Subject: Low-cost desktop computer case

Hello,

We sell parts to people who build their own desktop computers, and to small shops that build them for others. We need an empty computer case for the cheap end of our range, about 60,000 a year. It should leave the factory at no more than 20 dollars.

It must take an ATX motherboard (305 x 244 mm) or a microATX one, seven expansion cards, an ATX supply (150 x 86 x 140 mm), a 5.25 inch optical drive of up to 1 kg, a 3.5 inch disk and a 2.5 inch disk, all on their standard holes. A processor cooler 130 mm tall must fit. Buyers add their own fans: 92 mm front and rear, 80 or 120 mm on the left side.

It stands on or under a desk in dry rooms. Please stay within 210 mm wide, 450 deep and 460 high, and 4.2 kg empty. Filled, it weighs about 8 kg and must not fall over when tilted by 10 degrees. People lean on these things, so the top must take 100 N without a lasting dent. All metal must be joined to the supply's earth.

The builder should get inside without tools. On the front we want power and reset buttons that need no more than 4 N, power and disk lamps, one USB 3 and one USB 2 socket, and headphone and microphone jacks. Pulling out a tight plug, say 25 N, must not bring the front away, yet the owner should be able to take the front off by hand to clean out dust.

Drives come in odd colours, so the drive must not show when it is idle. Its tray must still come out by itself, and the owner must be able to eject it from outside. Anything left standing open then must survive a 10 N knock.

Regards,
Purchasing

**Design reasoning**

**What fills the box**

The bought computer parts set most of the size. Heights are from the table, depths from the front wall's outer face.

- Height: the board stands from 12 to 317 mm and the supply from 327.5 to 413.5. The top is at 418.
- Depth: the board reaches from 352.6 forward to 108.6. The disks go in front of it.
- Width: the supply needs 150 mm, with rails and covers outside it. A cooler behind a side fan sets how far the covers bulge.

The loads are 100 N on the top, 8 kg on the feet, 25 N on a plug and 10 N on whatever stands open in front of the drive.

**Where the supply and the disks go**

| Choice | Option | Result at the brief's limits |
|---|---|---|
| Supply | above the board | 418 mm high; draws warm air from the processor; chosen |
| | beside the board, over the processor | 8 + 130 + 86 = 224 mm of processor, cooler and supply breaks the 210 mm width |
| | below the board | same height and a lower weight, but a downward fan needs a floor grille and more than a 6 mm gap |
| 3.5 inch disk | upright, 101.6 mm along the depth | 406 mm deep overall; chosen |
| | flat, 147 mm along the depth | 451 mm before any plug; too deep |
| Covers | two separate sides | the left one comes off for board and cards, the right one to reach the drives' screws and the opening behind the processor; chosen |
| | one U over sides and top | a blank nearly 1 m wide, and the whole case is uncovered each time |

The upright disk ends 0.8 mm in front of a full-size board, so the builder fits it after the board's power plug.

**A thin frame that also carries the earth**

Every frame piece and cover is 0.6 mm steel. The sheet is about 3.5 kg of the 3.8 kg total; at 0.8 mm it would grow by about 1.2 kg and break the 4.2 kg limit. Stiffness comes from shape instead: beads in the floor, a channel along the tray's front edge, and a drawn field 17 mm high in each cover.

The 20 dollar aim decides the finish. The inner frame is galvanised strip, left bare, which suits dry rooms. Bare laps also conduct, so each riveted joint carries the earth. Only the top and the covers are coated, and the top's laps and the covers' screw ears must be masked, which the model doesn't show so far.

Thirty blind rivets, 3.2 mm, join the frame. The top rests on flanges of both end walls, so a leaning hand loads the walls.

**Getting in without tools**

Each cover has six hooks that enter slots in the floor and top. It slides 10 mm forward, its front edge tucks under the bezel, and two thumbscrews hold it. Ramps on the hooks pull the rails against pads and take out the play.

**A front that holds a plug but yields to a hand**

Screws from behind would hold the bezel best, but they need a screwdriver, and the owner could not reach those at the lower right past the disks. Six pegs snap through the front wall instead. Their 0.9 mm barbs slope both ways, so a pull at the handhold in the lower rim frees them.

The top pegs stand 14.5 mm above the ports, because the plugs pull there. The USB 2 socket is 46.5 mm right of centre and the pegs are at ±70.7 mm, so the right peg takes up to 25 × 117.2 / 141.4 = 21 N. I estimate that it lets go at 24 to 40 N, depending on friction. A rib ties each top peg to the bezel's side wall.

**Hiding the drive**

A flap covers the drive, and the tray pushes it open. Hinged at the top, it would lie on the tray and the disc, so it hinges at the bottom. The lowest usual tray runs at 339 mm; the hinge axis is at 336 and its knuckles end at 338.5. A torsion spring shuts the flap.

When the flap is fully open, its face lies on the sill and its lower edge bears under the holder's posts, which spares the 2.2 mm pins. The eject key below sits on a flexible arm, and its stem reaches the drive's own button.

**Pieces, materials and processes**

At 60,000 a year, dies and moulds pay for themselves.

| Pieces | Material | Process and what it asks |
|---|---|---|
| Floor, front and rear walls, tray, drive cage, disk bracket, card clamp | galvanised steel DX51D, 0.6 mm | progressive dies; 0.6 mm bend radius, gaps in flanges for the carrier, threads in formed collars |
| Top | steel DC01, 0.6 mm | progressive die, powder coat |
| Left and right covers | steel DC01, 0.6 mm | one drawing die for both; sloping walls, notched corners; vent pierced afterwards in the left |
| Grommet | soft PVC | injection moulded; soft enough to leave the mould past its lip |
| Bezel, flap, holder, eject button, caps | ABS | injection moulded; draft, windows that form the pivot pins |
| Light ring; feet | clear PC; PP | injection moulded |
| Flap spring | 301 stainless wire, 0.3 mm | coiled |
| Port board | FR4 | etched, soldered; still to be drawn is all its copper: the tracks from sockets, jacks, switches and lamp to the leads, and the copper that joins the USB shells, and bare rings under the three screw heads, to the earth wire |

Bought parts are the sockets, jacks, 2 N switches, both lamps, leads, standoffs, rivets and screws.

**Order of assembly**

1. Rivet both walls to the floor.
2. Put in the tray with its nine standoffs, the disk bracket and the drive cage; rivet them, then the top.
3. Snap in the feet and the grommet, and screw on the card clamp.
4. Fill the bezel from behind: light ring, lamp, caps, eject button, then the holder with spring and flap, then the port board.
5. Feed the leads through the front wall, snap the bezel on and screw the earth lug to the cage.
6. Hook on the covers and screw them fast.

**Check against the brief**

| Target | Verdict |
|---|---|
| 210 x 450 x 460 mm | met: 208 x 406 x 418, over fields, reset cap, thumbscrews and feet |
| 4.2 kg empty | met: 3.8 kg |
| Boards, cards, supply, drives | met: nine ATX standoffs, three spare collars for microATX, seven slots, standard holes |
| 130 mm cooler | met: 166 mm from board to vent panel, about 158 above the processor, and 158 - 25 = 133 behind a 25 mm side fan. This sets the height of the covers' field: at 7 mm instead of 17, only about 123 would be left behind the fan |
| Fans | met: 82.5 mm hole squares front and rear, slots for 71.5 and 105 in the left cover |
| 100 N on the top | to be tested; estimated 125 MPa under the heel of a hand, against a yield of 140 |
| 10 degree tilt | to be tested; estimated 13 |
| Earth | frame and covers to be tested across the laps. Air enters through slots moulded in the bezel, since a steel mesh would sit isolated there, and the port board's three screws and USB shells are earthed only once its copper is laid out. Missed by the flap spring and the holder's three screws, which sit isolated in plastic; they have no cheap path to earth and can meet only the port board's 5 V, so will the buyer accept them isolated? |
| No tools to open | met: thumbscrews |
| Buttons, 4 N | met for a press at the middle: 2 N switches, 1.5 mm travel; to be tested near the edges, where a cap may bind in its guide |
| Lamps and ports | met once the port board's copper is laid out: one USB 3 and one USB 2 socket, two jacks, and a disk lamp behind a 2 mm hole; the power lamp is an LED on the port board, 0.8 mm behind the post of its light ring |
| 25 N plug; front off by hand | to be tested together |
| Drive hidden, tray free, eject from outside | to be tested with common drives; the tray leaves the flap at roughly 74 to 89 degrees |
| 10 N knock on the open flap | to be tested |
| 20 dollars | not costed; pieces, tools and assembly must be priced before release. The aim is served by the bare frame, one sheet thickness for frame and covers, and a shared cover die |

These trade-offs remain:

- Tapped collars are only 1.3 mm long: 2.6 turns of M3, 1.6 of 6-32.
- The side vent is at most 41% open (a 22.9 mm² hole in each 8.3 x 6.7 mm cell), which is modest for hot cards.
- A hard knock on the unpacked case may throw the bezel off, since its catch must yield to a hand.
- Raw sheet edges would cut hands and leads. The dies must therefore press smooth every edge that either can touch, which isn't in the model yet, and a soft grommet lines the lead window; both add some cost.
- The covers' field has walls at 52 degrees, and across each wall the sheet gains about 8 mm in length. A trial of the die must show that the corners don't split.
- The intake slots are 3 mm high and let in more dust than a fine mesh would.
- The bezel and holder moulds have steep shut-offs, and the bezel and power cap keep some sharp inside corners.

design.py (build123d, millimetres) builds the pieces and their assembly, and ends with product, the parts list, where each made piece names the folder of its shop programs. Its other words: bodies: what moves as one, the first standing still; joins: how the copies of a body hold; joints: a tree, each at 0 in the pose drawn; after: joints that move first; flexible: thin and springy; stops: copies that meet at the end of a range; followers: pushed along until they touch; springs: their two ends; cables: drawn only; order: each copy with the way it comes from, and how far; show: about six seconds of the product at work; set: formed after fitting; comes_out: pulls right out; limbs: a latch, tab or flap that bends as part of its piece; carries: the load of its use; yearly: how many are made in a year; spec: the ratings, loads, sizes and flows of such a product; turn: leaves its place by turning. Part 1 of 2:

FILE: design.py
"""ATX mid-tower computer case: riveted frame of galvanised steel, two pressed covers and a moulded bezel."""
from math import atan, cos, degrees, dist, hypot, radians, sin, sqrt, tan

from build123d import *


SIDES = (-1, 1)

# Outside. The front wall's face is y = 0; frame and bezel are drawn about the product's origin.
HALF_W, DEPTH, TOP_Z, STEP_Z = 87, 355, 418, 405
FLOOR_Z = 6  # underside of the floor
T, BEND_R = 0.6, 0.6  # sheet and inner bend radius
BEND = BEND_R + T  # a bend ends this far from the outer corner

# Frame
RAIL_X, RAIL_H = 84, 15  # outer face and height of the rails behind the covers
WALL_X, REAR_Y, FLANGE = RAIL_X - T, DEPTH - T, 15
WALL_Z = (FLOOR_Z + T, TOP_Z - T)
RIVET_D, RIVET_HOLE, RIVET_IN = 3.2, 3.4, 7.5
RAIL_RIVETS_Z = (FLOOR_Z + 9, STEP_Z - 9)
END_RIVETS_Y = (RIVET_IN, REAR_Y - RIVET_IN)
FLOOR_RIVETS = [(s * 40, y) for s in SIDES for y in END_RIVETS_Y]
FEET = [(s * 68, y) for s in SIDES for y in (25, REAR_Y - 25)]
FOOT_D, FOOT_HOLE = 22, (9, 7)
FOOT_LOCK = (FOOT_HOLE[0] / 2 - 0.05, FLOOR_Z + T + 0.1)
THREAD, PITCH, SCREW_HOLE, COLLAR_H = 3.5, 0.794, 4, 0.7  # 6-32 UNC, for the card screws and the supply
M3, M3_PITCH = 3, 0.5  # standoffs, cover screws, card clamp and earth lug
FLOOR_BEAD, FLOOR_BEADS, BEAD_H = (190, 12, 4), [(x, REAR_Y / 2) for x in (-32, 0, 32)], 1.5
FAN_SQUARE, FAN_HOLE, GRILLE_R, GRILLE_D, GRILLE_PITCH = 82.5, 5, 44, 5.5, 7  # 92 mm fan
FRONT_FAN, REAR_FAN = (0, 100), (-32, 265)

# ATX board, 305 x 244, and its port window
TRAY_X, TRAY_Y, STANDOFF = 72.6, 110, 6.35
BOARD_FACE = TRAY_X - STANDOFF - 1.57
DATUM_Y, DATUM_Z = REAR_Y - T - 1.2 - 10.16, 28.5
ATX_HOLES = [(0, 0), (0, 124.46), (22.86, 281.94)] + [(row, up) for row in (154.94, 227.33) for up in (0, 124.46, 281.94)]
MICRO_ATX_HOLES = [(0, 78.74), (154.94, 58.42), (154.94, 78.74)]  # the builder moves the lowest standoffs here
STANDOFFS, SPARE_COLLARS = ([(DATUM_Y - row, DATUM_Z + up) for row, up in holes] for holes in (ATX_HOLES, MICRO_ATX_HOLES))
PORT_WINDOW, PORT_CORNER = (44.45, 158.75), (BOARD_FACE + 3.8, DATUM_Z + 131.98)
TRAY_BEAD, TRAY_BEADS = (110, 10, 4), [(265, z) for z in (55, 90, 125)]
FOOTING_X, TRAY_FLOOR_Y, DISK_RIVETS_Y = TRAY_X - 7, (122, 230, 308), (45, 95)
TRAY_CARRIER, DISK_CARRIER, CARRIER_GAP = 172, 70, 20  # where each blank hangs on its strip; the flanges have a gap there

# Seven PCI card slots and their screw shelf
SLOT_PITCH, SLOT = 20.32, (89.9, 12.06)
SLOTS_Z = [DATUM_Z + 119 - k * SLOT_PITCH for k in range(7)]
SHELF_X, SHELF_W, SHELF_Z = BOARD_FACE - 104.5, 11, (18, 162)
CARD_SCREWS = [(REAR_Y - T + 5.08, z + 9.2) for z in SLOTS_Z]
CLAMP_SCREW = (SHELF_X - 22, sum(SHELF_Z) / 2)
TRAY_RIVET_X, TRAY_REAR_Z, DISK_FRONT_Z = 77.4, (SLOTS_Z[3] + SLOT_PITCH / 2, 175, 300), (90, 190, 290)

# ATX supply, 150 x 86 x 140, fan down: 6-32 screws 138 apart below, the inset one above on the tray's side
SUPPLY_Z = 327.5
SUPPLY_SCREWS = [(x, SUPPLY_Z + z) for x, z in ((69, 6), (-69, 6), (-69, 70), (45, 80))]

# 5.25 inch bay, 146 x 41.3, and the disk places
BAY_X, BAY_Z, BAY_H, DRIVE_Y = TRAY_X + T, 344, 42, -14
DRIVE_Z = BAY_Z - BAY_H / 2  # the drive's underside; its tray runs 16 to 37 above this, its button lies 9 to 14 above
DRIVE_SCREWS = [(DRIVE_Y + y, DRIVE_Z + z) for y in (52.4, 131.6) for z in (10, 21.8)]  # SFF-8551, M3
CAGE_Z, CAGE_L, CAGE_TAB_X, CAGE_ROW, CAGE_RIVET_X = DRIVE_Z - BEAD_H - T, 140, 66, 30.5, 60
CAGE_LIPS = (8, 2.5)  # left and right; the right one lets a riveter's nose of 20 stand square on the rivets below it
CAGE_BEAD, CAGE_BEADS = (110, 10, 4), [(s * 42, CAGE_L / 2) for s in SIDES]
DISK_Y, CABLE_HOLE = 57, (57, 143)
DISK_SCREWS = [(DISK_Y + s * 95.25 / 2, 209 + z) for s in SIDES for z in (0, 44.45)]  # 3.5 inch, SFF-8301, 6-32; its plugs point down
SMALL_DISKS_Z, SMALL_DISK = (65, 222), (61.72, 76.6)  # 2.5 inch, SFF-8201, M3; upright, their plugs point to the cable hole
LEAD_WINDOW, EARTH_SCREW = (114, 38), (25, 371)

# Covers, drawn with x to the rear, y along the height and z outward
COVER_Z, COVER_H, COVER_R = 206.5, 396, 1.8
FIELD_X, FIELD, FIELD_R, FIELD_H, FIELD_SLOPE = 177, (268, 312), 24, 17, 52  # a 130 mm cooler clears a 25 mm side fan
PANEL_DEPTH, PANEL_SLOPE, PANEL_H = 1.5, 28, 266
VENT_PANEL, PLAIN_PANEL, PLAIN_NOSE = (146, 284), (66, 134), 204
VENT_X, VENT_DROP, VENT_D, VENT_PITCH, VENT_COUNT = 212, 11, 5.4, (8.3, 6.7), (15, 35)
SIDE_FANS, FAN_SLOT_W, FAN_SLOTS = 61, 4.4, ((35.75, 38), (52.5, 55.5))  # 80 and 120 mm fans
HOOKS, HOOK_NECK, HOOK_FINGER, COVER_SLIDE = (28, 160, 295), 10, 8, 10
RIM, HOOK_LEAD, NOTCH, COAT = 2.6, 0.7, 2.2, 0.06
TONGUE, TONGUE_DROP, TONGUE_H = 6, 2.5, 360  # the front edge steps down and tucks under the bezel
THUMB_X, THUMB_ROW = 78.3, 152
THUMBSCREWS = [(s * THUMB_X, COVER_Z + k * THUMB_ROW) for s in SIDES for k in SIDES]
REAR_COLLARS = THUMBSCREWS + [CLAMP_SCREW]

# Bezel
BEZEL_Z, SIDE_Y, FACE_X, FACE_Y, CROWN = 8, -19, 71, -32, 4
CROWN_R = (FACE_X**2 + CROWN**2) / (2 * CROWN)
SIDE_DRAFT = 3.5
WALL, DRAFT = 2, 1
STRIP_Z, STRIP_HALF, STRIP_EDGE = 210, 151, (83.5, -30.5)
STRIP_BACK = -29  # inner face of the strips
INTAKE_X, INTAKE_SLOT, INTAKE_PITCH, INTAKE_ROWS = 77.1, (9.4, 3), 5, range(-25, 26)
SNAPS_Z, SNAP_X, SNAP_W, BARB, SNAP_TIE_Y = (30, 210, 406), 70.7, 12, 0.9, -9
BARB_Y = T + BARB * tan(radians(30))
RIBS_Z = (80, 155, 230, 305)
LAMP_Z, LAMP_Y = 193, -29.8
POWER, POWER_SIZE, RING_SIZE = (-53.5, 388.5), (19, 13.5), (21.7, 16.2)
RESET, RESET_SIZE = (-31, 388.5), (5, 5.8)
CAP_Y, CAP_FLANGE, CAP_TRAVEL, PLAY = -29, 1.2, 1.5, 0.25
RING_LEGS, RING_FLANGE = [(POWER[0] - 4, POWER[1] + 12 * k) for k in SIDES], 1.4
POWER_LAMP = (POWER[0] + 3, POWER[1] + 11)
POCKET, POCKET_SIZE, POCKET_Y, PORT_Z = (23, 389.25), (84, 21.5), -29, 391.5
USB_X, JACK_X = [POCKET[0] + s * 23.5 for s in SIDES], [POCKET[0] + s * 7 for s in SIDES]
USB_SHELL, USB_LEG_D, JACK_D = (13.2, 5.8), 1.6, 6  # USB-A receptacle; barrel of a 3.5 mm jack

# Port board and its screws
SWITCH_H, SOCKET_H = 13.5, 15
BOARD_Y, BOARD_T, BOARD_X, BOARD_Z = CAP_Y + CAP_FLANGE + SWITCH_H, 1.6, (-64, 60), (367, 411)
BOARD_SCREWS = [(-40, 406), (8, 371.5), (52, 406)]
HEADERS = {"USB 3": (USB_X[0], 403), "USB 2": (USB_X[1], 379), "Audio": (POCKET[0], 403), "Panel": (-42, 375)}
EARTH_PAD = (-12, 377)
# Leads, long enough for their headers on an ATX board: diameter, pin pitch, pins a row, rows, where the plug lies
LEADS = {"USB 3": (4.5, 2, 10, 2, (-55, 140)), "USB 2": (3.5, 2.54, 5, 2, (16, 220)), "Audio": (3.5, 2.54, 5, 2, (49, 295))}
PAIRS = {"Power": (-77, 130), "Power lamp": (-70, 130), "Reset": (-20, 160), "Disk lamp": (-12, 160)}
LEADS |= {name: (2, 2.54, 2, 1, place) for name, place in PAIRS.items()}
BOSS_D, PILOT_D = 6.2, 2.35

# Flap and eject button
FLAP_X, FLAP_Z, FLAP_LOW = 68.5, (332.5, 362.3), 333.5
FLAP_T, FLAP_LAND, PIVOT_Y, PIVOT_D, PIVOT_L = 1.6, 0.5, -32.5, 2.2, 4.4
PIVOT_Z = FLAP_Z[0] + (PIVOT_Y - FACE_Y + CROWN)  # the open flap lies on the sill, above the eject key and under the drive's tray
KNUCKLES_X, KNUCKLE_W, KNUCKLE_R, SEAT_R = (-20, 20), 4, 2.5, PIVOT_D / 2 + 0.15
PINS_X, POST_W = [x + KNUCKLE_W / 2 - PIVOT_L for x in (*KNUCKLES_X, 0)], 3  # roots of the pins; the middle one carries the spring
FLAP_STOPS, FLAP_RIB_X, FLAP_RIB_CREST = (-45, 0, 45), 56, (PIVOT_Y + 2.7, PIVOT_Z + 23.5)
WIRE, COIL_R, COILS, COIL_PITCH, COIL_X, LEGS, PRELOAD = 0.3, 1.4, 10.25, 0.35, PINS_X[-1] + 0.4, (12, 2.4), 70
HOLDER_Y, HOLDER_SCREWS = -23, [(-65, 314), (2.5, 319), (65, 314)]
EJECT, EJECT_SIZE = (50, 326), (15, 5.5)
ARM_Y, ARM_T, ARM_L, ARM_PINS, PIN_D, EJECT_TRAVEL = -30.6, 1.6, 30, (-35, -60), 2, 2
NOSE_L, NOSE_Z, NOSE_GAP = EJECT_TRAVEL + 0.5, DRIVE_Z + 11, 0.3  # the slots in the cage set the gap
STEM_TIP = DRIVE_Y - NOSE_GAP - NOSE_L
STEM_TOP = [(ARM_Y + ARM_T, EJECT[1] + (EJECT_SIZE[1] + 1) / 2), (STEM_TIP, EJECT[1] + 4.5)]


def at_x(x):
    return Plane.YZ.offset(x)


def at_y(y):
    """Sketches in x and z; the normal points to the front."""
    return Plane.XZ.offset(-y)


def at_z(z):
    return Plane.XY.offset(z)


def face_y(x):
    return FACE_Y - CROWN + CROWN_R - sqrt(CROWN_R**2 - x**2)


def block(xs, ys, zs):
    low = [min(v) for v in (xs, ys, zs)]
    return Solid.make_box(*(max(v) - min(v) for v in (xs, ys, zs)), Plane(low))


def prism(plane, shape, length, places=((0, 0),), taper=0):
    """A face or a list of corners at each of places, extruded along the plane's normal."""
    face = Face(Wire.make_polygon(shape)) if isinstance(shape, list) else shape
    with BuildPart() as one:
        extrude(face, amount=abs(length), dir=(0, 0, length))
        if taper:
            draft(one.faces() - one.faces().filter_by(Plane.XY), Plane.XY, taper if length > 0 else -taper)
    return [plane * Pos(p) * one.part.solid() for p in places]


def disc(d):
    return Face(Wire.make_circle(d / 2))


def oblong(w, h, r):
    with BuildSketch() as sketch:
        SlotOverall(w, h) if r >= h / 2 else RectangleRounded(w, h, r)
    return sketch.face()


def rounded(corners, r):
    with BuildSketch() as sketch:
        add(Face(Wire.make_polygon(corners)))
        fillet(sketch.vertices(), r)
    return sketch.face()


def pierce(plane, shape, places, reach=2):
    """Cuts the shape through what lies within reach of the plane."""
    add(prism(plane.offset(-reach), shape, 2 * reach, places), mode=Mode.SUBTRACT)


def bent(plane, line, span):
    """Sheet with square bends on the given middle line, over span along the plane's axis, with round free corners."""
    way, (start, *corners) = sum(plane.z_dir), map(Vector, line)
    with BuildPart() as strip:
        with BuildSketch(plane.offset(way * span[0])):
            with BuildLine():
                for corner, after in zip(corners, corners[1:]):
                    a, b = (corner + (p - corner).normalized() * (BEND_R + T / 2) for p in (start, after))
                    Line(start, a)
                    TangentArc(a, b, tangent=a - start)
                    start = b
                Line(start, corners[-1])
            trace(line_width=T)
        extrude(amount=way * (span[1] - span[0]))
        tips = [plane.from_local_coords((*line[-1], way * v)) for v in span]
        fillet([e for e in strip.edges() if any((e.center() - p).length < 0.01 for p in tips)], 1.5)
    return strip.part


def collars(plane, d, places):
    """Tapped collars that rise from the plane."""
    add(prism(plane, disc(d + T), COLLAR_H, places))
    pierce(plane, disc(d), places)


def beads(plane, size, places):
    """Stiffening beads that rise from the plane, with walls at 45 degrees."""
    foot = oblong(size[0] + 2 * BEAD_H, size[1] + 2 * BEAD_H, size[2] + BEAD_H)
    add(prism(plane, foot, BEAD_H, places, taper=45))
    add(prism(plane.offset(-T), foot, BEAD_H, places, taper=45), mode=Mode.SUBTRACT)


def staggered(pitch, columns, rows):
    """Centred rows of holes; every second row has one hole less."""
    return [((i - (columns - 1 - j % 2) / 2) * pitch[0], (j - (rows - 1) / 2) * pitch[1]) for j in range(rows) for i in range(columns - j % 2)]


def grid(centre, across, up):
    return [(centre[0] + s * across / 2, centre[1] + k * up / 2) for s in SIDES for k in SIDES]


def fan_grille(plane, centre):
    holes = [p for p in staggered((GRILLE_PITCH, GRILLE_PITCH * sin(radians(60))), 15, 17) if hypot(*p) < GRILLE_R]
    pierce(plane, disc(GRILLE_D), [(centre[0] + x, centre[1] + z) for x, z in holes])
    pierce(plane, disc(FAN_HOLE), grid(centre, FAN_SQUARE, FAN_SQUARE))


def gapped(start, carrier, end):
    """The two spans of a flange that the strip's carrier passes through."""
    return (start, carrier - CARRIER_GAP / 2), (carrier + CARRIER_GAP / 2, end)


def rail_holes(rivet_z, slot_z, slot_x):
    """Rivet holes and the slots for the cover hooks, in both rails."""
    for s in SIDES:
        pierce(at_x(s * RAIL_X), disc(RIVET_HOLE), [(y, rivet_z) for y in END_RIVETS_Y])
        add([block((s * (WALL_X - 1), s * slot_x), (y - 0.5, y + HOOK_NECK + COVER_SLIDE), slot_z) for y in HOOKS], mode=Mode.SUBTRACT)


def make_floor():
    x, z, hook = RAIL_X - T / 2, FLOOR_Z + T / 2, COVER_Z - COVER_H / 2
    with BuildPart() as floor:
        add([bent(Plane.XZ, [(0, z), (s * x, z), (s * x, FLOOR_Z + RAIL_H)], (0, REAR_Y)) for s in SIDES])
        rail_holes(RAIL_RIVETS_Z[0], (hook - 0.1, hook + T + 0.6), RAIL_X + 1)
        pierce(at_z(z), disc(RIVET_HOLE), FLOOR_RIVETS + [(FOOTING_X, y) for y in TRAY_FLOOR_Y + DISK_RIVETS_Y])
        pierce(at_z(z), oblong(*FOOT_HOLE[::-1], 0.5), FEET)
        beads(Plane(at_z(FLOOR_Z + T).origin, x_dir=(0, 1, 0), z_dir=(0, 0, 1)), FLOOR_BEAD, [(y, -x) for x, y in FLOOR_BEADS])
    return floor.part


def make_top():
    x, rail, z, step = HALF_W - T / 2, RAIL_X - T / 2, TOP_Z - T / 2, STEP_Z + T / 2
    with BuildPart() as top:
        add([bent(Plane.XZ, [(0, z), (s * x, z), (s * x, step), (s * rail, step), (s * rail, STEP_Z - RAIL_H)], (0, REAR_Y)) for s in SIDES])
        rail_holes(RAIL_RIVETS_Z[1], (COVER_Z + COVER_H / 2 - T - 0.4, STEP_Z + 1), RAIL_X + BEND_R)
    return top.part


def wall(face, way):
    """The pan of an end wall; its flanges point along way. The side flanges run unbroken from floor to top."""
    y, (low, high) = face + way * T / 2, WALL_Z
    with BuildPart() as pan:
        add(block((BEND - WALL_X, WALL_X - BEND), (face, face + way * T), (low + BEND, high - BEND)))
        for s in SIDES:
            x = s * (WALL_X - T / 2)
            add(bent(Plane.XY, [(0, y), (x, y), (x, face + way * FLANGE)], (low + 2, high - 2)))
            pierce(at_x(x), disc(RIVET_HOLE), [(face + way * RIVET_IN, z) for z in RAIL_RIVETS_Z])
        for z in (low + T / 2, high - T / 2):
            add([bent(Plane.YZ, [(y, COVER_Z), (y, z), (face + way * FLANGE, z)], span) for span in gapped(6 - WALL_X, 0, WALL_X - 6)])
        pierce(at_z(low), disc(RIVET_HOLE), FLOOR_RIVETS)
    return pan.part


def make_front_wall():
    plane = at_y(0)
    with BuildPart() as front:
        add(wall(0, 1))
        pierce(plane, oblong(149, BAY_H + 1, 1), [(0, BAY_Z)])
        pierce(plane, oblong(*LEAD_WINDOW, 4), [(0, sum(BOARD_Z) / 2)])
        pierce(plane, oblong(3.6, SNAP_W + 0.5, 0.3), [(s * (SNAP_X - 1.8), z) for s in SIDES for z in SNAPS_Z])
        pierce(plane, disc(RIVET_HOLE), grid((0, BAY_Z), 2 * CAGE_TAB_X, 2 * CAGE_ROW) + [(TRAY_RIVET_X, z) for z in DISK_FRONT_Z])
        pierce(at_x(WALL_X), disc(8), DISK_SCREWS[:2])  # for the screwdriver
        fan_grille(plane, FRONT_FAN)
    return front.part


def make_rear_wall():
    plane, y, z = at_y(REAR_Y), REAR_Y - T / 2, SUPPLY_Z
    opening = [(-57, 1), (-52, 1), (-52, -2), (-50, -2), (-50, -BEND), (10, -BEND), (10, -2), (12, -2), (12, 1), (57, 1), (72, 16), (72, 82),
               (57, 82), (52, 74), (41, 74), (36, 82), (-62, 82), (-62, 66), (-72, 60), (-72, 16)]
    half, slit, bridge = (SLOT[0] / 2, SLOT[1] / 2), 1.2, 1
    with BuildPart() as rear:
        add(wall(REAR_Y, -1))
        # Supply opening, with a ledge bent in from its sill
        pierce(plane, opening, [(0, z)])
        add(bent(Plane.YZ, [(y, z - 5), (y, z - T / 2), (y - 25, z - T / 2)], (-50, 10)))
        pierce(plane, disc(SCREW_HOLE), SUPPLY_SCREWS)
        pierce(plane, oblong(*PORT_WINDOW, 0.5), [(PORT_CORNER[0] - PORT_WINDOW[0] / 2, PORT_CORNER[1] + PORT_WINDOW[1] / 2)])
        fan_grille(plane, REAR_FAN)
        # Break-out slot blanks, each hanging on two bridges
        for k in SIDES:
            edge = [(-half[0], bridge), (-half[0], half[1]), half, (half[0], bridge), (half[0] - slit, bridge), (half[0] - slit, half[1] - slit), (slit - half[0], half[1] - slit), (slit - half[0], bridge)]
            pierce(plane, [(u, k * v) for u, v in edge], [(SHELF_X + 10.16 + half[0], v) for v in SLOTS_Z])
        # Screw shelf, bent outward from its window
        add(block((SHELF_X - SHELF_W - 3, SHELF_X + BEND + 1), (y - 1, y + 1), (SHELF_Z[0] - 2, SHELF_Z[1] + 2)), mode=Mode.SUBTRACT)
        add(bent(Plane.XY, [(SHELF_X + 5, y), (SHELF_X + T / 2, y), (SHELF_X + T / 2, REAR_Y + SHELF_W)], SHELF_Z))
        collars(at_x(SHELF_X + T), THREAD, CARD_SCREWS)
        collars(at_y(REAR_Y - T), M3, REAR_COLLARS)
        pierce(plane, disc(RIVET_HOLE), [(TRAY_RIVET_X, v) for v in TRAY_REAR_Z])
    return rear.part


def upright(ends, footing, heading):
    """A plate in the tray's plane, with flanges along the spans where it stands on the floor and where it carries the drive cage."""
    x, low = TRAY_X + T / 2, WALL_Z[0]
    with BuildPart() as plate:
        add(block((TRAY_X, TRAY_X + T), (ends[0] + BEND, ends[1] - BEND), (low + BEND, CAGE_Z - BEND)))
        for z, rivet_x, spans in ((low + T / 2, FOOTING_X, footing), (CAGE_Z - T / 2, CAGE_RIVET_X, heading)):
            add([bent(Plane.XZ, [(x, COVER_Z), (x, z), (rivet_x - 7, z)], span) for span in spans])
            pierce(at_z(z), disc(RIVET_HOLE), [(rivet_x, y) for y in TRAY_FLOOR_Y + DISK_RIVETS_Y])
    return plate.part

def make_tray():
    x, back, low, high, edge = TRAY_X + T / 2, REAR_Y - T, WALL_Z[0] + 4, CAGE_Z - 4, WALL_X - BEND
    # The tips of the card brackets sit between the fingers of the rear flange.
    fingers = [(z - SLOT_PITCH + 6.2, z - 6.2) for z in SLOTS_Z[:-1] if abs(z - SLOT_PITCH / 2 - (COVER_Z - THUMB_ROW)) > 8]
    with BuildPart() as tray:
        add(upright((TRAY_Y, back), gapped(TRAY_Y + 4, TRAY_CARRIER, FEET[-1][1] - 12), [(TRAY_Y + 4, CAGE_L)]))
        for span in [(low, SLOTS_Z[-1] - 6.2), *fingers, (SLOTS_Z[0] + 6.2, high)]:
            add(bent(Plane.XY, [(x, back - 5), (x, back - T / 2), (edge, back - T / 2)], span))
        # A channel along the front edge takes the push on the power plug and the memory.
        add(bent(Plane.XY, [(x, TRAY_Y + 5), (x, TRAY_Y + T / 2), (edge, TRAY_Y + T / 2), (edge, TRAY_Y + 8)], (low, high)))
        add(bent(Plane.XZ, [(x, 300), (x, SUPPLY_Z - T / 2), (TRAY_X - 5, SUPPLY_Z - T / 2)], (220, 340)))
        pierce(at_x(x), oblong(110, 100, 8), [(265, 245)])
        pierce(at_y(back), disc(RIVET_HOLE), [(TRAY_RIVET_X, z) for z in TRAY_REAR_Z])
        collars(at_x(TRAY_X + T), M3, STANDOFFS + SPARE_COLLARS)
        beads(at_x(TRAY_X + T), TRAY_BEAD, TRAY_BEADS)
    return tray.part

def make_cage():
    """A U whose floor ties both cheeks to the front wall and the tray. The optical drive slides in on two beads."""
    x, y, z, tab = BAY_X + T / 2, 1.5 * T, CAGE_Z + T / 2, BAY_Z + CAGE_ROW
    with BuildPart() as cage:
        for s, lip, span in zip(SIDES, CAGE_LIPS, gapped(2 - BAY_X, 0, BAY_X - 2)):
            add(bent(Plane.XZ, [(0, z), (s * x, z), (s * x, tab + 9), (s * (x - lip), tab + 9)], (T + BEND, CAGE_L)))
            add(bent(Plane.XY, [(s * x, 5), (s * x, y), (s * (CAGE_TAB_X - 7), y)], (tab - 6, tab + 6)))
            add(bent(Plane.YZ, [(5, z), (y, z), (y, BAY_Z - CAGE_ROW - 6)], span))
            pierce(at_x(s * x), oblong(12, 3.4, 1.7), DRIVE_SCREWS)
        pierce(at_y(y), disc(RIVET_HOLE), grid((0, BAY_Z), 2 * CAGE_TAB_X, 2 * CAGE_ROW))
        pierce(at_z(z), disc(RIVET_HOLE), [(CAGE_RIVET_X, v) for v in (*DISK_RIVETS_Y, TRAY_FLOOR_Y[0])])
        collars(at_x(-BAY_X), M3, [EARTH_SCREW])
        beads(Plane(at_z(CAGE_Z + T).origin, x_dir=(0, 1, 0), z_dir=(0, 0, 1)), CAGE_BEAD, [(v, -u) for u, v in CAGE_BEADS])
    return cage.part


def make_disk_bracket():
    """A channel, riveted to floor, front wall and cage. The upper place takes a 3.5 or a 2.5 inch disk."""
    x, ends = TRAY_X + T / 2, (T, TRAY_Y - 0.5)
    spans = gapped(FEET[0][1] + 12, DISK_CARRIER, ends[1] - 5)
    with BuildPart() as bracket:
        add(upright(ends, spans, spans))
        for y in (ends[0] + T / 2, ends[1] - T / 2):
            add(bent(Plane.XY, [(x, DISK_Y), (x, y), (WALL_X - BEND, y)], (WALL_Z[0] + 4, CAGE_Z - 4)))
        pierce(at_y(T), disc(RIVET_HOLE), [(TRAY_RIVET_X, z) for z in DISK_FRONT_Z])
        pierce(at_x(x), disc(3.8), DISK_SCREWS)
        pierce(at_x(x), disc(3.4), [p for z in SMALL_DISKS_Z for p in grid((DISK_Y, z), *SMALL_DISK)])
        pierce(at_x(x), oblong(70, 26, 13), [CABLE_HOLE])
    return bracket.part


def make_card_clamp():
    """Covers the shelf's window; its teeth bear on the 0.86 mm tabs of the card brackets."""
    y, x = REAR_Y + T / 2, SHELF_X - 0.86 - T / 2
    with BuildPart() as clamp:
        add(prism(at_y(REAR_Y + T), oblong(24, SHELF_Z[1] - SHELF_Z[0] + 8, 2), T, [(x - 16, CLAMP_SCREW[1])]))
        add([bent(Plane.XY, [(x - 8, y), (x, y), (x, REAR_Y + SHELF_W)], (z - 5, z + 4)) for z in SLOTS_Z])
        pierce(at_y(y), oblong(7, 3.4, 1.7), [CLAMP_SCREW])
    return clamp.part


def cover_form(inset):
    """The body whose skin is the cover's outside (inset 0) or its inside (inset T)."""
    shift, widen = (inset * tan(radians(slope / 2)) for slope in (FIELD_SLOPE, PANEL_SLOPE))
    top, step = FIELD_H - inset, -TONGUE_DROP - inset
    (front, rear), h, across = PLAIN_PANEL, PANEL_H / 2, (inset - COVER_H / 2, COVER_H / 2 - inset)
    panels = [[(VENT_PANEL[0], -h), (VENT_PANEL[1], -h), (VENT_PANEL[1], h), (VENT_PANEL[0], h)],
              [(front, -PLAIN_NOSE / 2), (rear - 10, -h), (rear, -h), (rear, h), (rear - 10, h), (front, PLAIN_NOSE / 2)]]
    with BuildPart() as form:
        add(block((T + inset, DEPTH - inset), across, (-20, -inset)))
        fillet(form.edges().group_by(Axis.Z)[-1], COVER_R - inset)
        add(block((-20, T + inset), across, (-20, step)))
        fillet(form.edges().filter_by(Axis.Y).filter_by_position(Axis.Z, step - 0.01, step + 0.01).sort_by(Axis.X)[-1], BEND_R + inset)
        add(prism(at_z(-inset), oblong(FIELD[0] - 2 * shift, FIELD[1] - 2 * shift, FIELD_R - shift), FIELD_H, [(FIELD_X, 0)], taper=90 - FIELD_SLOPE))
        fillet(form.edges().group_by(Axis.Z)[-1], 4 - inset)
        fillet(form.faces().filter_by(Plane.XY).sort_by(Axis.Z)[2].inner_wires()[0].edges(), 6 + inset)
        for corners in panels:
            add(prism(at_z(top), Face(rounded(corners, 5).outer_wire().offset_2d(1 + widen)), -PANEL_DEPTH, taper=90 - PANEL_SLOPE), mode=Mode.SUBTRACT)
        flats = form.faces().filter_by(Plane.XY).sort_by(Axis.Z)
        fillet([e for w in flats[-1].inner_wires() for e in w.edges()], 3 - inset)
        fillet([e for f in form.faces().filter_by(Plane.XY).sort_by(Axis.Z)[-3:-1] for e in f.edges()], 2 + inset)
    return form.part


def fan_slots():
    """The two ends of each slanted screw slot in the vent."""
    return [[(VENT_X + s * r, VENT_DROP + fan * SIDE_FANS + k * r) for r in ends] for fan in SIDES for ends in FAN_SLOTS for s in SIDES for k in SIDES]


def vent_holes():
    holes = [(VENT_X + x, VENT_DROP + y) for x, y in staggered(VENT_PITCH, *VENT_COUNT)]
    return [p for p in holes if all(dist(p, end) > (VENT_D + FAN_SLOT_W) / 2 + 1.5 for slot in fan_slots() for end in slot)]


def cover_plan(stock=0, reach=(TONGUE, 1, 1)):
    """The cover's outline from outside, to reach beyond its front, sides and rear. Its corners are notched, so that each edge is a plain bend."""
    front, rear, h = T + NOTCH - stock, DEPTH - NOTCH + stock, COVER_H / 2
    half = [(T - reach[0], h - NOTCH + stock), (front, h - NOTCH + stock), (front, h + reach[1]), (rear, h + reach[1]), (rear, h - NOTCH + stock), (DEPTH + reach[2], h - NOTCH + stock)]
    return [(x, -y) for x, y in half] + half[::-1]


def tongue_reliefs():
    """Seen from the front: the tongue ends short of the rails and their rivets."""
    near, far = TONGUE_H / 2, COVER_H / 2 - 1.5
    return [[(k * y, z) for y, z in ((near, -COVER_R), (far, -COVER_R), (far, -3.5), (near, -3.5))] for k in SIDES]


def make_right_cover():
    """Each hook's ramp draws the rail against a pad on the rim; once coated, they grip it without play."""
    catch, pad, ear, h = HALF_W - WALL_X + COAT, HALF_W - RAIL_X - COAT, HALF_W - THUMB_X, COVER_H / 2
    hook = [(0, -RIM), (0, -catch), (-2, -catch), (-HOOK_FINGER, -catch - HOOK_LEAD), (-HOOK_FINGER, -catch - 3.5), (HOOK_NECK - 2, -catch - 3.5),
            (HOOK_NECK, -catch - 1.5), (HOOK_NECK, -RIM), (32, -RIM), (35, -pad), (43, -pad), (46, -RIM)]
    from_above = [(-10, FIELD_H + 1), (-10, -8), (T + NOTCH, -8), (T + NOTCH, -2), (5, -2), (7, -RIM), *[(x + u, v) for x in HOOKS for u, v in hook],
                  (REAR_Y - 3, -RIM), (REAR_Y - 3, -18), (DEPTH + 1, -18), (DEPTH + 1, FIELD_H + 1)]
    half = [(THUMB_ROW - 14, -6), (THUMB_ROW - 7, -ear - 6), (THUMB_ROW + 7, -ear - 6), (THUMB_ROW + 14, -6), (h - 9, -6), (h - 5, -RIM), (h + 1, -RIM), (h + 1, 10)]
    with BuildPart() as cover:
        add(cover_form(0))
        add(cover_form(T), mode=Mode.SUBTRACT)
        add(prism(at_y(h + 1), from_above, COVER_H + 2), mode=Mode.INTERSECT)
        add(prism(at_z(-20), cover_plan(), 40), mode=Mode.INTERSECT)
        add([prism(at_x(T + NOTCH), relief, -20)[0] for relief in tongue_reliefs()], mode=Mode.SUBTRACT)
        with BuildSketch(at_x(REAR_Y - 4)):
            with Locations((0, -10)):
                Rectangle(COVER_H + 2, 20)
            add(Face(Wire.make_polygon([(-y, z) for y, z in half[::-1]] + half)), mode=Mode.SUBTRACT)
        extrude(amount=6, mode=Mode.SUBTRACT)
        pierce(at_x(DEPTH), disc(SCREW_HOLE + 0.5), [(k * THUMB_ROW, -ear) for k in SIDES])
    return cover.part


def make_left_cover():
    plane = at_z(FIELD_H - PANEL_DEPTH)
    with BuildPart() as cover:
        add(make_right_cover())
        pierce(plane, disc(VENT_D), vent_holes())
        with BuildSketch(plane):
            for a, b in fan_slots():
                SlotArc(Edge.make_line(a, b), FAN_SLOT_W)
        extrude(amount=2, both=True, mode=Mode.SUBTRACT)
    return cover.part


def crowned(inset):
    """All that lies behind the bezel's crowned face, moved in by inset."""
    with BuildPart() as behind:
        with BuildSketch():
            with BuildLine():
                arc = ThreePointArc(*[(x, face_y(x) + inset) for x in (-FACE_X, 0, FACE_X)])
                Polyline(arc @ 1, (FACE_X, 0), (-FACE_X, 0), arc @ 0)
            make_face()
        extrude(amount=TOP_Z, dir=(0, 0, 1))
    return behind.part


def strip(s, section, half):
    """A raised intake strip with slanted ends."""
    with BuildPart() as raised:
        add(prism(Plane.XY, [(s * x, y) for x, y in section], TOP_Z))
        outline = [(s * x, STRIP_Z + k * (half + FACE_X - x)) for x, k in ((60, 1), (90, 1), (90, -1), (60, -1))]
        add(prism(at_y(STRIP_BACK + 14), outline, 20, taper=2), mode=Mode.INTERSECT)
    return raised.part


def bezel_shape(inset):
    slope = tan(radians(DRAFT))
    side = [(HALF_W + y * tan(radians(SIDE_DRAFT)), y) for y in (5, SIDE_Y)] + [(FACE_X, FACE_Y)]
    with BuildPart() as shape:
        with BuildSketch():
            with BuildLine():
                Polyline(*[(-x, y) for x, y in side[::-1]], *side)
                ThreePointArc((FACE_X, FACE_Y), (0, FACE_Y - CROWN), (-FACE_X, FACE_Y))
            make_face()
            if inset:
                offset(amount=-inset, kind=Kind.INTERSECTION)
        extrude(amount=TOP_Z + 1, dir=(0, 0, 1))
        low, high = BEZEL_Z + inset, TOP_Z - inset
        add(prism(at_x(-100), [(0, low), (0, high), (-40, high - 40 * slope), (-40, low + 40 * slope)], 200), mode=Mode.INTERSECT)
    return shape.part


def bezel_room():
    """The inside of the bezel's shell, with the handhold."""
    with BuildPart() as room:
        add(bezel_shape(WALL))
        add([strip(s, [(66, STRIP_BACK), (82.2, STRIP_BACK), (83.7, -16), (66, -16)], STRIP_HALF - 2.3) for s in SIDES])
        add(prism(at_z(0), [(-36, 0), (36, 0), (30, -22), (-30, -22)], BEZEL_Z + 5))
        add(prism(at_y(-37), oblong(POCKET_SIZE[0] + 4, POCKET_SIZE[1] + 4, 3), -37 - POCKET_Y - 1.8, [POCKET], taper=6), mode=Mode.SUBTRACT)
    return room.part


def posts(shape, places, end):
    """Drafted bosses and ribs that stand on the inside of the face and end at y = end."""
    return prism(at_y(FACE_Y - CROWN), shape, FACE_Y - CROWN - end, places, taper=0.5)


def snap(s, z):
    """A peg on a gusset. The front wall sits between its shoulder and its barb, which slopes both ways, so that a pull frees the bezel."""
    x, root, half = SNAP_X, -30.6, SNAP_W / 2
    side = [(x - 1.4, root), (x + BARB + 0.3, root), (x + BARB, 0), (x, 0), (x, T), (x + BARB, BARB_Y), (x - 0.4, 5), (x - 1.05, 5)]
    with BuildPart() as peg:
        add(prism(at_z(z - 10), [(s * u, y) for u, y in side], 20))
        add(prism(at_x(-90), [(root, z - half - 0.4), (5, z - half + 0.05), (5, z + half - 0.05), (root, z + half + 0.4)], 180), mode=Mode.INTERSECT)
        add(prism(at_y(-32), oblong(24, 1.4, 0.3), -27, [(s * x, z)], taper=0.5)[0] & prism(Plane.XY, [(s * 61, -31.5), (s * x, -31.5), (s * x, -5)], TOP_Z)[0])
    return peg.part


def intake_slots():
    """The room of the air slots in both strips. They need no metal mesh, which would sit here without earth."""
    places = [(s * INTAKE_X, STRIP_Z + k * INTAKE_PITCH) for s in SIDES for k in INTAKE_ROWS]
    return prism(at_y(STRIP_BACK + 0.5), oblong(*INTAKE_SLOT, 0.5), 5, places, taper=2)


def sill_bevel():
    """The room behind the sill's edge, through which the flap's lower edge swings inward."""
    r, z = CROWN_R - FLAP_LAND, FLAP_Z[0]
    with BuildPart() as bevel:
        with BuildSketch(Plane.XZ):
            Polygon((r, z), (r - WALL, z), (r - WALL, z - WALL), align=None)
        revolve(axis=Axis.Z)
        add(block((-FLAP_X - 0.3, FLAP_X + 0.3), (-CROWN_R - 1, 0), (0, TOP_Z)), mode=Mode.INTERSECT)
    return Pos(0, CROWN_R + FACE_Y - CROWN) * bevel.part.solid()


def bezel_pockets():
    """Blind cuts from behind: the screw pilots, the sill's bevel, and the lamp's bore."""
    pilots = [prism(at_y(y), disc(PILOT_D), y - face_y(x) - 1.5, [(x, z)], taper=0.5)[0] for places, y in ((BOARD_SCREWS, BOARD_Y), (HOLDER_SCREWS, HOLDER_Y)) for x, z in places]
    return [*pilots, sill_bevel(), *prism(at_y(LAMP_Y), disc(3.1), 4.4, [(0, LAMP_Z)])]


def make_bezel():
    front, arm_seats = at_y(-32), [(EJECT[0] + x, EJECT[1]) for x in ARM_PINS]
    with BuildPart() as room:
        add(bezel_room())
        inside = posts(disc(BOSS_D + 0.2), BOARD_SCREWS, BOARD_Y) + posts(disc(BOSS_D), HOLDER_SCREWS, HOLDER_Y)
        inside += posts(oblong(2 * FACE_X + 1, 1.3, 0.3), [(0, z) for z in RIBS_Z], -27) + posts(disc(5.6), [(0, LAMP_Z)], LAMP_Y)
        inside += posts(oblong(RESET_SIZE[0] + 3, RESET_SIZE[1] + 3, 2), [RESET], CAP_Y)
        inside += posts(oblong(8, 1.3, 0.3), [(x + 2, z) for x, z in RING_LEGS], CAP_Y - RING_FLANGE) + posts(disc(3.2), arm_seats, ARM_Y)
        # A rib ties each top peg to the side wall, so that the bezel stays on when a plug is pulled
        inside += posts(oblong(18, 1.4, 0.3), [(s * (SNAP_X + 8), SNAPS_Z[-1]) for s in SIDES], SNAP_TIE_Y)
        add(inside, mode=Mode.SUBTRACT)
    with BuildPart() as bezel:
        add(bezel_shape(0))
        add([strip(s, [(FACE_X, FACE_Y), STRIP_EDGE, (85.6, -16), (FACE_X, -16)], STRIP_HALF + 0.8) for s in SIDES])
        add(room.part, mode=Mode.SUBTRACT)
        add(intake_slots(), mode=Mode.SUBTRACT)
        add(block((-FLAP_X - 0.3, FLAP_X + 0.3), (-40, -29), FLAP_Z), mode=Mode.SUBTRACT)
        # Tabs behind the flap's top edge stop it, and take a push on it
        add([(crowned(FLAP_T) - crowned(FLAP_T + 1.8)) & block((x - 5, x + 5), (-40, 0), (FLAP_Z[1] - 1.8, FLAP_Z[1] + 2)) for x in FLAP_STOPS])
        pierce(front, oblong(EJECT_SIZE[0] + 0.7, EJECT_SIZE[1] + 0.7, 4), [EJECT], 5)
        pierce(front, oblong(RING_SIZE[0] + 0.3, RING_SIZE[1] + 0.3, 1.9), [POWER], 5)
        pierce(front, oblong(RESET_SIZE[0] + 2 * PLAY, RESET_SIZE[1] + 2 * PLAY, 1), [RESET], 5)
        pierce(front, disc(2), [(0, LAMP_Z)], 5)
        # Port pocket
        add(prism(at_y(-37), oblong(POCKET_SIZE[0] + 0.4, POCKET_SIZE[1] + 0.4, 1.8), -37 - POCKET_Y, [POCKET], taper=6), mode=Mode.SUBTRACT)
        pierce(at_y(POCKET_Y), oblong(USB_SHELL[0] + 0.7, USB_SHELL[1] + 0.7, 0.6), [(x, PORT_Z) for x in USB_X])
        pierce(at_y(POCKET_Y), disc(JACK_D + 0.7), [(x, PORT_Z) for x in JACK_X])
        add(bezel_pockets(), mode=Mode.SUBTRACT)
        add([snap(s, z) for s in SIDES for z in SNAPS_Z])
        add(prism(at_y(ARM_Y), disc(PIN_D), -ARM_T - 0.8, arm_seats))
    return bezel.part


def make_grommet():
    """A soft ring that lines the lead window, with a flange before the front wall and a lip behind it."""
    (w, h), place = LEAD_WINDOW, [(0, sum(BOARD_Z) / 2)]
    with BuildPart() as grommet:
        add(prism(at_y(0), oblong(w + 3, h + 3, 5.5), 1.2, place))
        add(prism(at_y(T + 0.1), oblong(w - 0.2, h - 0.2, 3.9), T + 0.1, place))
        add(prism(at_y(T + 0.1), oblong(w + 1.4, h + 1.4, 4.7), -1.2, place, taper=45))
        pierce(at_y(0), oblong(w - 2.6, h - 2.6, 2.7), place, 3)
    return grommet.part


def knuckle_slots(side, angle):
    """The slot in one half of each knuckle; it opens backward at 0 degrees and downward at -90."""
    slot = Rot(0, 0, angle) * Pos(3 - SEAT_R, 0) * oblong(6, 2 * SEAT_R, SEAT_R)
    return [prism(at_x(x), slot, side * KNUCKLE_W / 2, [(PIVOT_Y, PIVOT_Z)])[0] for x in KNUCKLES_X]

def make_flap():
    """Hinged on two knuckles in the hollow of its crown, so that the hinge and the open flap lie between the sill and the drive's tray."""
    top, root, keeper = FLAP_Z[1] - 0.5, at_y(FACE_Y - CROWN), PINS_X[-1] + PIVOT_L + 1
    tip = (face_y(FLAP_X) + FLAP_LAND, top)
    with BuildSketch() as knuckle:
        Circle(KNUCKLE_R)
        Rectangle(4, 2 * KNUCKLE_R, align=(Align.MAX, Align.CENTER))
    with BuildSketch() as rib:  # the tray rides on its crest, and a returning tray meets its ramp
        Polygon((FACE_Y - CROWN, FLAP_LOW), (PIVOT_Y + 2, FLAP_LOW + 1), FLAP_RIB_CREST, tip, (FACE_Y - CROWN, top), align=None)
        fillet(rib.vertices().sort_by(Axis.X)[-1], 2)
    with BuildPart() as flap:
        add(block((-FLAP_X, FLAP_X), (-40, 0), (FLAP_LOW, top)))
        add(crowned(FLAP_T), mode=Mode.SUBTRACT)
        add(prism(at_x(-FLAP_X), [tip, FLAP_RIB_CREST, (FLAP_RIB_CREST[0], top)], 2 * FLAP_X), mode=Mode.SUBTRACT)  # the ramp runs on over both corners
        for s, x in zip(SIDES, KNUCKLES_X):  # knuckles and ribs
            add(prism(root, oblong(KNUCKLE_W, 20, 0.3), -10, [(x, PIVOT_Z)], taper=0.5)[0] & prism(at_x(x - 5), knuckle.face(), 10, [(PIVOT_Y, PIVOT_Z)])[0])
            add(prism(root, oblong(1.2, 80, 0.3), -10, [(s * FLAP_RIB_X, top)], taper=0.5)[0] & prism(at_x(s * FLAP_RIB_X - 1), rib.face(), 2)[0])
        add(knuckle_slots(-1, -90) + knuckle_slots(1, 0), mode=Mode.SUBTRACT)  # together they close round the pin
        add(prism(root, oblong(2 * FLAP_RIB_X, 1.1, 0.3), FACE_Y - CROWN - PIVOT_Y - 1.6, [(0, PIVOT_Z + 5)], taper=0.5))  # stiffens the overhanging ends
        # A lug keeps the spring on its pin, and a pad takes its leg
        add(prism(root, oblong(1.2, 2 * KNUCKLE_R, 0.3), FACE_Y - CROWN - PIVOT_Y, [(keeper, PIVOT_Z)], taper=0.5))
        add(block((keeper - 3, keeper), (FACE_Y - CROWN, PIVOT_Y - COIL_R - WIRE / 2), (FLAP_LOW, FLAP_LOW + 1)))
        add(crowned(0), mode=Mode.INTERSECT)
    return flap.part


def make_spring():
    """Torsion spring: the first leg presses up in a window of the holder, the second on the flap below its pivot."""
    with BuildPart() as spring:
        coil = Edge.make_helix(COIL_PITCH, COILS * COIL_PITCH, COIL_R)
        path = Wire([Edge.make_line(coil @ 0 - (0, LEGS[0], 0), coil @ 0), coil, Edge.make_line(coil @ 1, coil @ 1 - (LEGS[1], 0, 0))])
        with BuildSketch(Plane(path @ 0, z_dir=path % 0)):
            Circle(WIRE / 2)
        sweep(path=path)
    return spring.part


def pin_windows():
    """The room behind each pivot pin, back through the holder's plate."""
    back, w = HOLDER_Y + WALL, PIVOT_L + 2
    return prism(at_y(back), oblong(w, 2 * COIL_R + WIRE, 0.3), back - PIVOT_Y, [(x + w / 2 - 0.4, PIVOT_Z) for x in PINS_X], taper=1)


def make_holder():
    """Carries the flap and its spring on three pins, holds the root of the eject button's arm, and stops the key on two ribs."""
    low, high, back, reach, r = 307.5, EJECT[1] + 4.5, ARM_Y + ARM_T, HOLDER_Y - PIVOT_Y, PIVOT_D / 2
    half = [(73, low), (73, high), (36, high), (28, PIVOT_Z + KNUCKLE_R)]
    with BuildPart() as holder:
        add(prism(at_y(HOLDER_Y), rounded(half + [(-x, z) for x, z in half[::-1]], 1), -WALL))
        for x in PINS_X:  # the open flap's lower edge bears up under the neck of each post, which spares the pins
            neck = face_y(abs(x - POST_W / 2) + POST_W / 2) + FLAP_T - PIVOT_Y
            with BuildSketch(mode=Mode.PRIVATE) as post:
                Polygon((0, r), (0, -r), (1, neck), (3, neck), (reach, -7), (reach, KNUCKLE_R), align=None)
                Circle(r)
            add(prism(at_y(HOLDER_Y), oblong(POST_W, 20, 0.3), 12, [(x - POST_W / 2, PIVOT_Z)], taper=0.5)[0] & prism(at_x(x), post.face(), -POST_W, [(PIVOT_Y, PIVOT_Z)])[0])
        add(pin_windows(), mode=Mode.SUBTRACT)
        add([prism(at_x(x - 1), disc(PIVOT_D), PIVOT_L + 1, [(PIVOT_Y, PIVOT_Z)])[0] for x in PINS_X])
        add(prism(at_y(HOLDER_Y), oblong(140, 1.4, 0.3), 6, [(0, low + 1.6)], taper=1))
        for u in (-5.5, 5.5):
            stop = back + EJECT_TRAVEL * (ARM_L + u + 0.7) / ARM_L
            add(prism(at_y(HOLDER_Y), oblong(1.4, 6, 0.3), HOLDER_Y - stop, [(EJECT[0] + u, EJECT[1] - 0.8)], taper=1))
        add(prism(at_y(HOLDER_Y), oblong(ARM_PINS[0] - ARM_PINS[1] - 4, 1.4, 0.3), HOLDER_Y - back, [(EJECT[0] + sum(ARM_PINS) / 2, EJECT[1])], taper=1))
        pierce(at_y(HOLDER_Y), disc(3.4), HOLDER_SCREWS, 3)
        pierce(at_y(HOLDER_Y), oblong(6, 12, 1), [(EJECT[0], EJECT[1] + 1.3)], 3)
    return holder.part


def make_eject_button():
    """The key, its arm and its stem, whose horn reaches up to the drive's own button. Only the horn's nose meets the drive."""
    (x, z), (w, h), back = EJECT, EJECT_SIZE, ARM_Y + ARM_T
    with BuildPart() as button:
        add(prism(at_y(ARM_Y), oblong(w, h, h), 6, [EJECT], taper=1))
        add(crowned(-0.6), mode=Mode.INTERSECT)
        length = w / 2 + 1 - ARM_PINS[1] + 4
        add(prism(at_y(back), oblong(length, h + 1, h), ARM_T, [(x + w / 2 + 1 - length / 2, z)]))
        add(prism(at_y(back), oblong(w - 3, h - 2.6, h), back - face_y(x + w / 2) - 0.9, [EJECT], taper=1), mode=Mode.SUBTRACT)
        # Stem, horn and nose
        side = [(-34, z - 1.8), (-34, z + 1.8), (back, z + 1.8), *STEM_TOP, (STEM_TIP, z - 1.5)]
        add(prism(at_y(-34), oblong(1.6, 12, 0.3), -34 - STEM_TIP, [EJECT], taper=0.5)[0] & prism(at_x(x - 1), side, 2)[0])
        add(prism(at_y(STEM_TIP), oblong(1.3, 7, 0.3), 4, [(x, NOSE_Z - 1.5)], taper=1))
        add(prism(at_y(STEM_TIP), oblong(1.2, 3, 0.3), -NOSE_L, [(x, NOSE_Z)], taper=1))
        pierce(at_y(back), disc(PIN_D + 0.2), [(x + u, z) for u in ARM_PINS])
    return button.part


def make_light_ring():
    """Frames and guides the power cap. It stands on the board with two legs, and its post picks up the lamp's light."""
    w, h = RING_SIZE
    with BuildPart() as ring:
        add(prism(at_y(CAP_Y - RING_FLANGE), oblong(w, h, 1.8), 6, [POWER], taper=0.5))
        add(crowned(0), mode=Mode.INTERSECT)
        add(prism(at_y(CAP_Y), oblong(w + 1.2, 30, 3), RING_FLANGE, [POWER]))
        add(prism(at_y(CAP_Y), disc(2.6), CAP_Y - BOARD_Y + 6, [POWER_LAMP], taper=1))
        add(prism(at_y(CAP_Y), oblong(POWER_SIZE[0] + 2 * PLAY, POWER_SIZE[1] + 2 * PLAY, 1), 8, [POWER], taper=0.5), mode=Mode.SUBTRACT)
        add(prism(at_y(CAP_Y), disc(2.4), CAP_Y - BOARD_Y, RING_LEGS, taper=1))
    return ring.part


def cap(place, size, proud):
    """A hollow key; its flange keeps it behind its guide."""
    (w, h), back = size, CAP_Y + CAP_FLANGE
    with BuildPart() as key:
        add(prism(at_y(CAP_Y), oblong(w, h, 0.9), 9, [place], taper=0.5))
        add(crowned(-proud), mode=Mode.INTERSECT)
        fillet(key.faces().sort_by(Axis.Y)[0].edges(), 0.5)
        add(prism(at_y(back), oblong(w + 2.4, h + 2.4, 1), CAP_FLANGE, [place]))
        add(prism(at_y(back), oblong(w - 2.4, h - 2.4, 0.3), 10, [place], taper=0.5)[0] & crowned(1.5 - proud), mode=Mode.SUBTRACT)
    return key.part


def make_power_cap():
    root = face_y(POWER[0]) - 0.2
    with BuildPart() as key:
        add(cap(POWER, POWER_SIZE, 1))
        for size in ((7, 1.2), (1.2, 7)):  # cross stem
            add(prism(at_y(root), oblong(*size, 0.2), root - CAP_Y - CAP_FLANGE, [POWER], taper=0.5))
    return key.part


def make_reset_cap():
    return cap(RESET, RESET_SIZE, 1.5)


def foot_blades():
    """The room under each barb, down through a window in the sole."""
    x, lock = FOOT_LOCK
    return [prism(at_y(5), [(s * (x - 0.4), 0), (s * x, lock), (s * (x + 1.6), lock), (s * (x + 2), 0)], 10)[0] & prism(Plane.XY, oblong(20, FOOT_HOLE[1] + 1, 1), 10, taper=3)[0] for s in SIDES]


def make_foot():
    """A cup with two barbed arms that snap into the floor."""
    x, lock = FOOT_LOCK
    arm = [(x - 1.7, 0), (x - 0.4, 0), (x, lock), (x + 0.45, lock), (x + 0.45, lock + 0.3), (x - 0.4, lock + 2.2), (x - 1.1, lock + 2.2)]
    with BuildPart() as foot:
        add(prism(at_z(FLOOR_Z), disc(FOOT_D), -FLOOR_Z, taper=8))
        add(prism(at_z(FLOOR_Z), disc(FOOT_D - 3.2), 1.5 - FLOOR_Z, taper=8), mode=Mode.SUBTRACT)
        for s in SIDES:
            add(prism(at_y(5), [(s * u, v) for u, v in arm], 10)[0] & prism(Plane.XY, oblong(20, FOOT_HOLE[1] - 0.3, 1), 10, taper=1)[0])
        add(foot_blades(), mode=Mode.SUBTRACT)
    return foot.part


def make_board():
    """Drawn flat: x as in the product, y is the product's z, and the sockets stand on its top."""
    with BuildPart() as board:
        add(prism(Plane.XY, oblong(BOARD_X[1] - BOARD_X[0], BOARD_Z[1] - BOARD_Z[0], 2), BOARD_T, [(sum(BOARD_X) / 2, sum(BOARD_Z) / 2)]))
        pierce(Plane.XY, disc(3.2), BOARD_SCREWS)
        pierce(Plane.XY, disc(USB_LEG_D), [(x + s * USB_SHELL[0] / 2, PORT_Z) for x in USB_X for s in SIDES])
        pierce(Plane.XY, disc(0.9), [(POWER_LAMP[0] + s * 1.25, POWER_LAMP[1]) for s in SIDES])
    return board.part


# Bought parts, each with its seat on z = 0. Solder pins, contacts and the keys of plugs are left off


def turned(*steps):
    """A stack of round steps: diameter, from z, to z."""
    with BuildPart() as part:
        add([prism(at_z(low), disc(d), high - low)[0] for d, low, high in steps])
    return part.part


def make_rivet():
    return turned((6.4, 0, 0.8), (RIVET_D, -2 * T, 0), (4.4, -2 * T - 2, -2 * T))


def pan_screw(d, length, head, height):
    with BuildPart() as screw:
        add(turned((head, 0, height), (d, -length, 0)))
        fillet(screw.edges().sort_by(Axis.Z)[-1], 1)
        add([block((-a, a), (-b, b), (1, height)) for a, b in ((1.5, 0.35), (0.35, 1.5))], mode=Mode.SUBTRACT)
    return screw.part


def make_thumbscrew():
    with BuildPart() as screw:
        add(turned((M3, -5, 0), (8, 0, 6), (12, 6, 14)))
        chamfer(screw.edges().sort_by(Axis.Z)[-1], 0.8)
        add(prism(at_z(6), disc(1), 8, [(6.1 * cos(radians(a)), 6.1 * sin(radians(a))) for a in range(10, 360, 20)]), mode=Mode.SUBTRACT)
    return screw.part


def make_lug():
    with BuildPart() as lug:
        add([turned((5.5, 0, 0.5)), block((0, 6), (-1.5, 1.5), (0, 0.5)), *prism(at_x(5), disc(3), 6, [(0, 1.5)])])
        add(turned((3.2, 0, 0.5)), mode=Mode.SUBTRACT)
    return lug.part


def make_standoff():
    with BuildPart() as standoff:
        with BuildSketch():
            RegularPolygon(2.5, 6, major_radius=False)
        extrude(amount=STANDOFF)
        add(turned((M3, -4, 0)))
        add(turned((M3, 1.2, STANDOFF)), mode=Mode.SUBTRACT)
    return standoff.part


def make_usb_shell():
    with BuildPart() as shell:
        add(prism(Plane.XY, oblong(*USB_SHELL, 0.5), SOCKET_H))
        add(block((-6.25, 6.25), (-2.56, 2.56), (6, SOCKET_H)), mode=Mode.SUBTRACT)
    return shell.part


def make_usb_tongue():
    return block((-5.55, 5.55), (0.1, 1.94), (6, SOCKET_H - 0.3))


def make_jack():
    with BuildPart() as jack:
        add([block((-4.5, 4.5), (-4.5, 4.5), (0, 11)), turned((JACK_D, 11, SOCKET_H))])
        add(turned((3.6, 1, SOCKET_H)), mode=Mode.SUBTRACT)
    return jack.part


def make_switch():
    with BuildPart() as switch:
        add(block((-4, 4), (-4, 4), (0, 8)))
        add(block((-2.1, 2.1), (-2.1, 2.1), (4 - CAP_TRAVEL, 8)), mode=Mode.SUBTRACT)
    return switch.part


def make_plunger():
    return block((-2, 2), (-2, 2), (4, SWITCH_H))


def make_lamp():
    with BuildPart() as lamp:
        add(turned((3.8, 0, 1), (3, 1, 5.2)))
        fillet(lamp.edges().sort_by(Axis.Z)[-1], 1.45)
        add([block((s * 1, s * 1.5), (-0.25, 0.25), (-4, 0)) for s in SIDES])
    return lamp.part
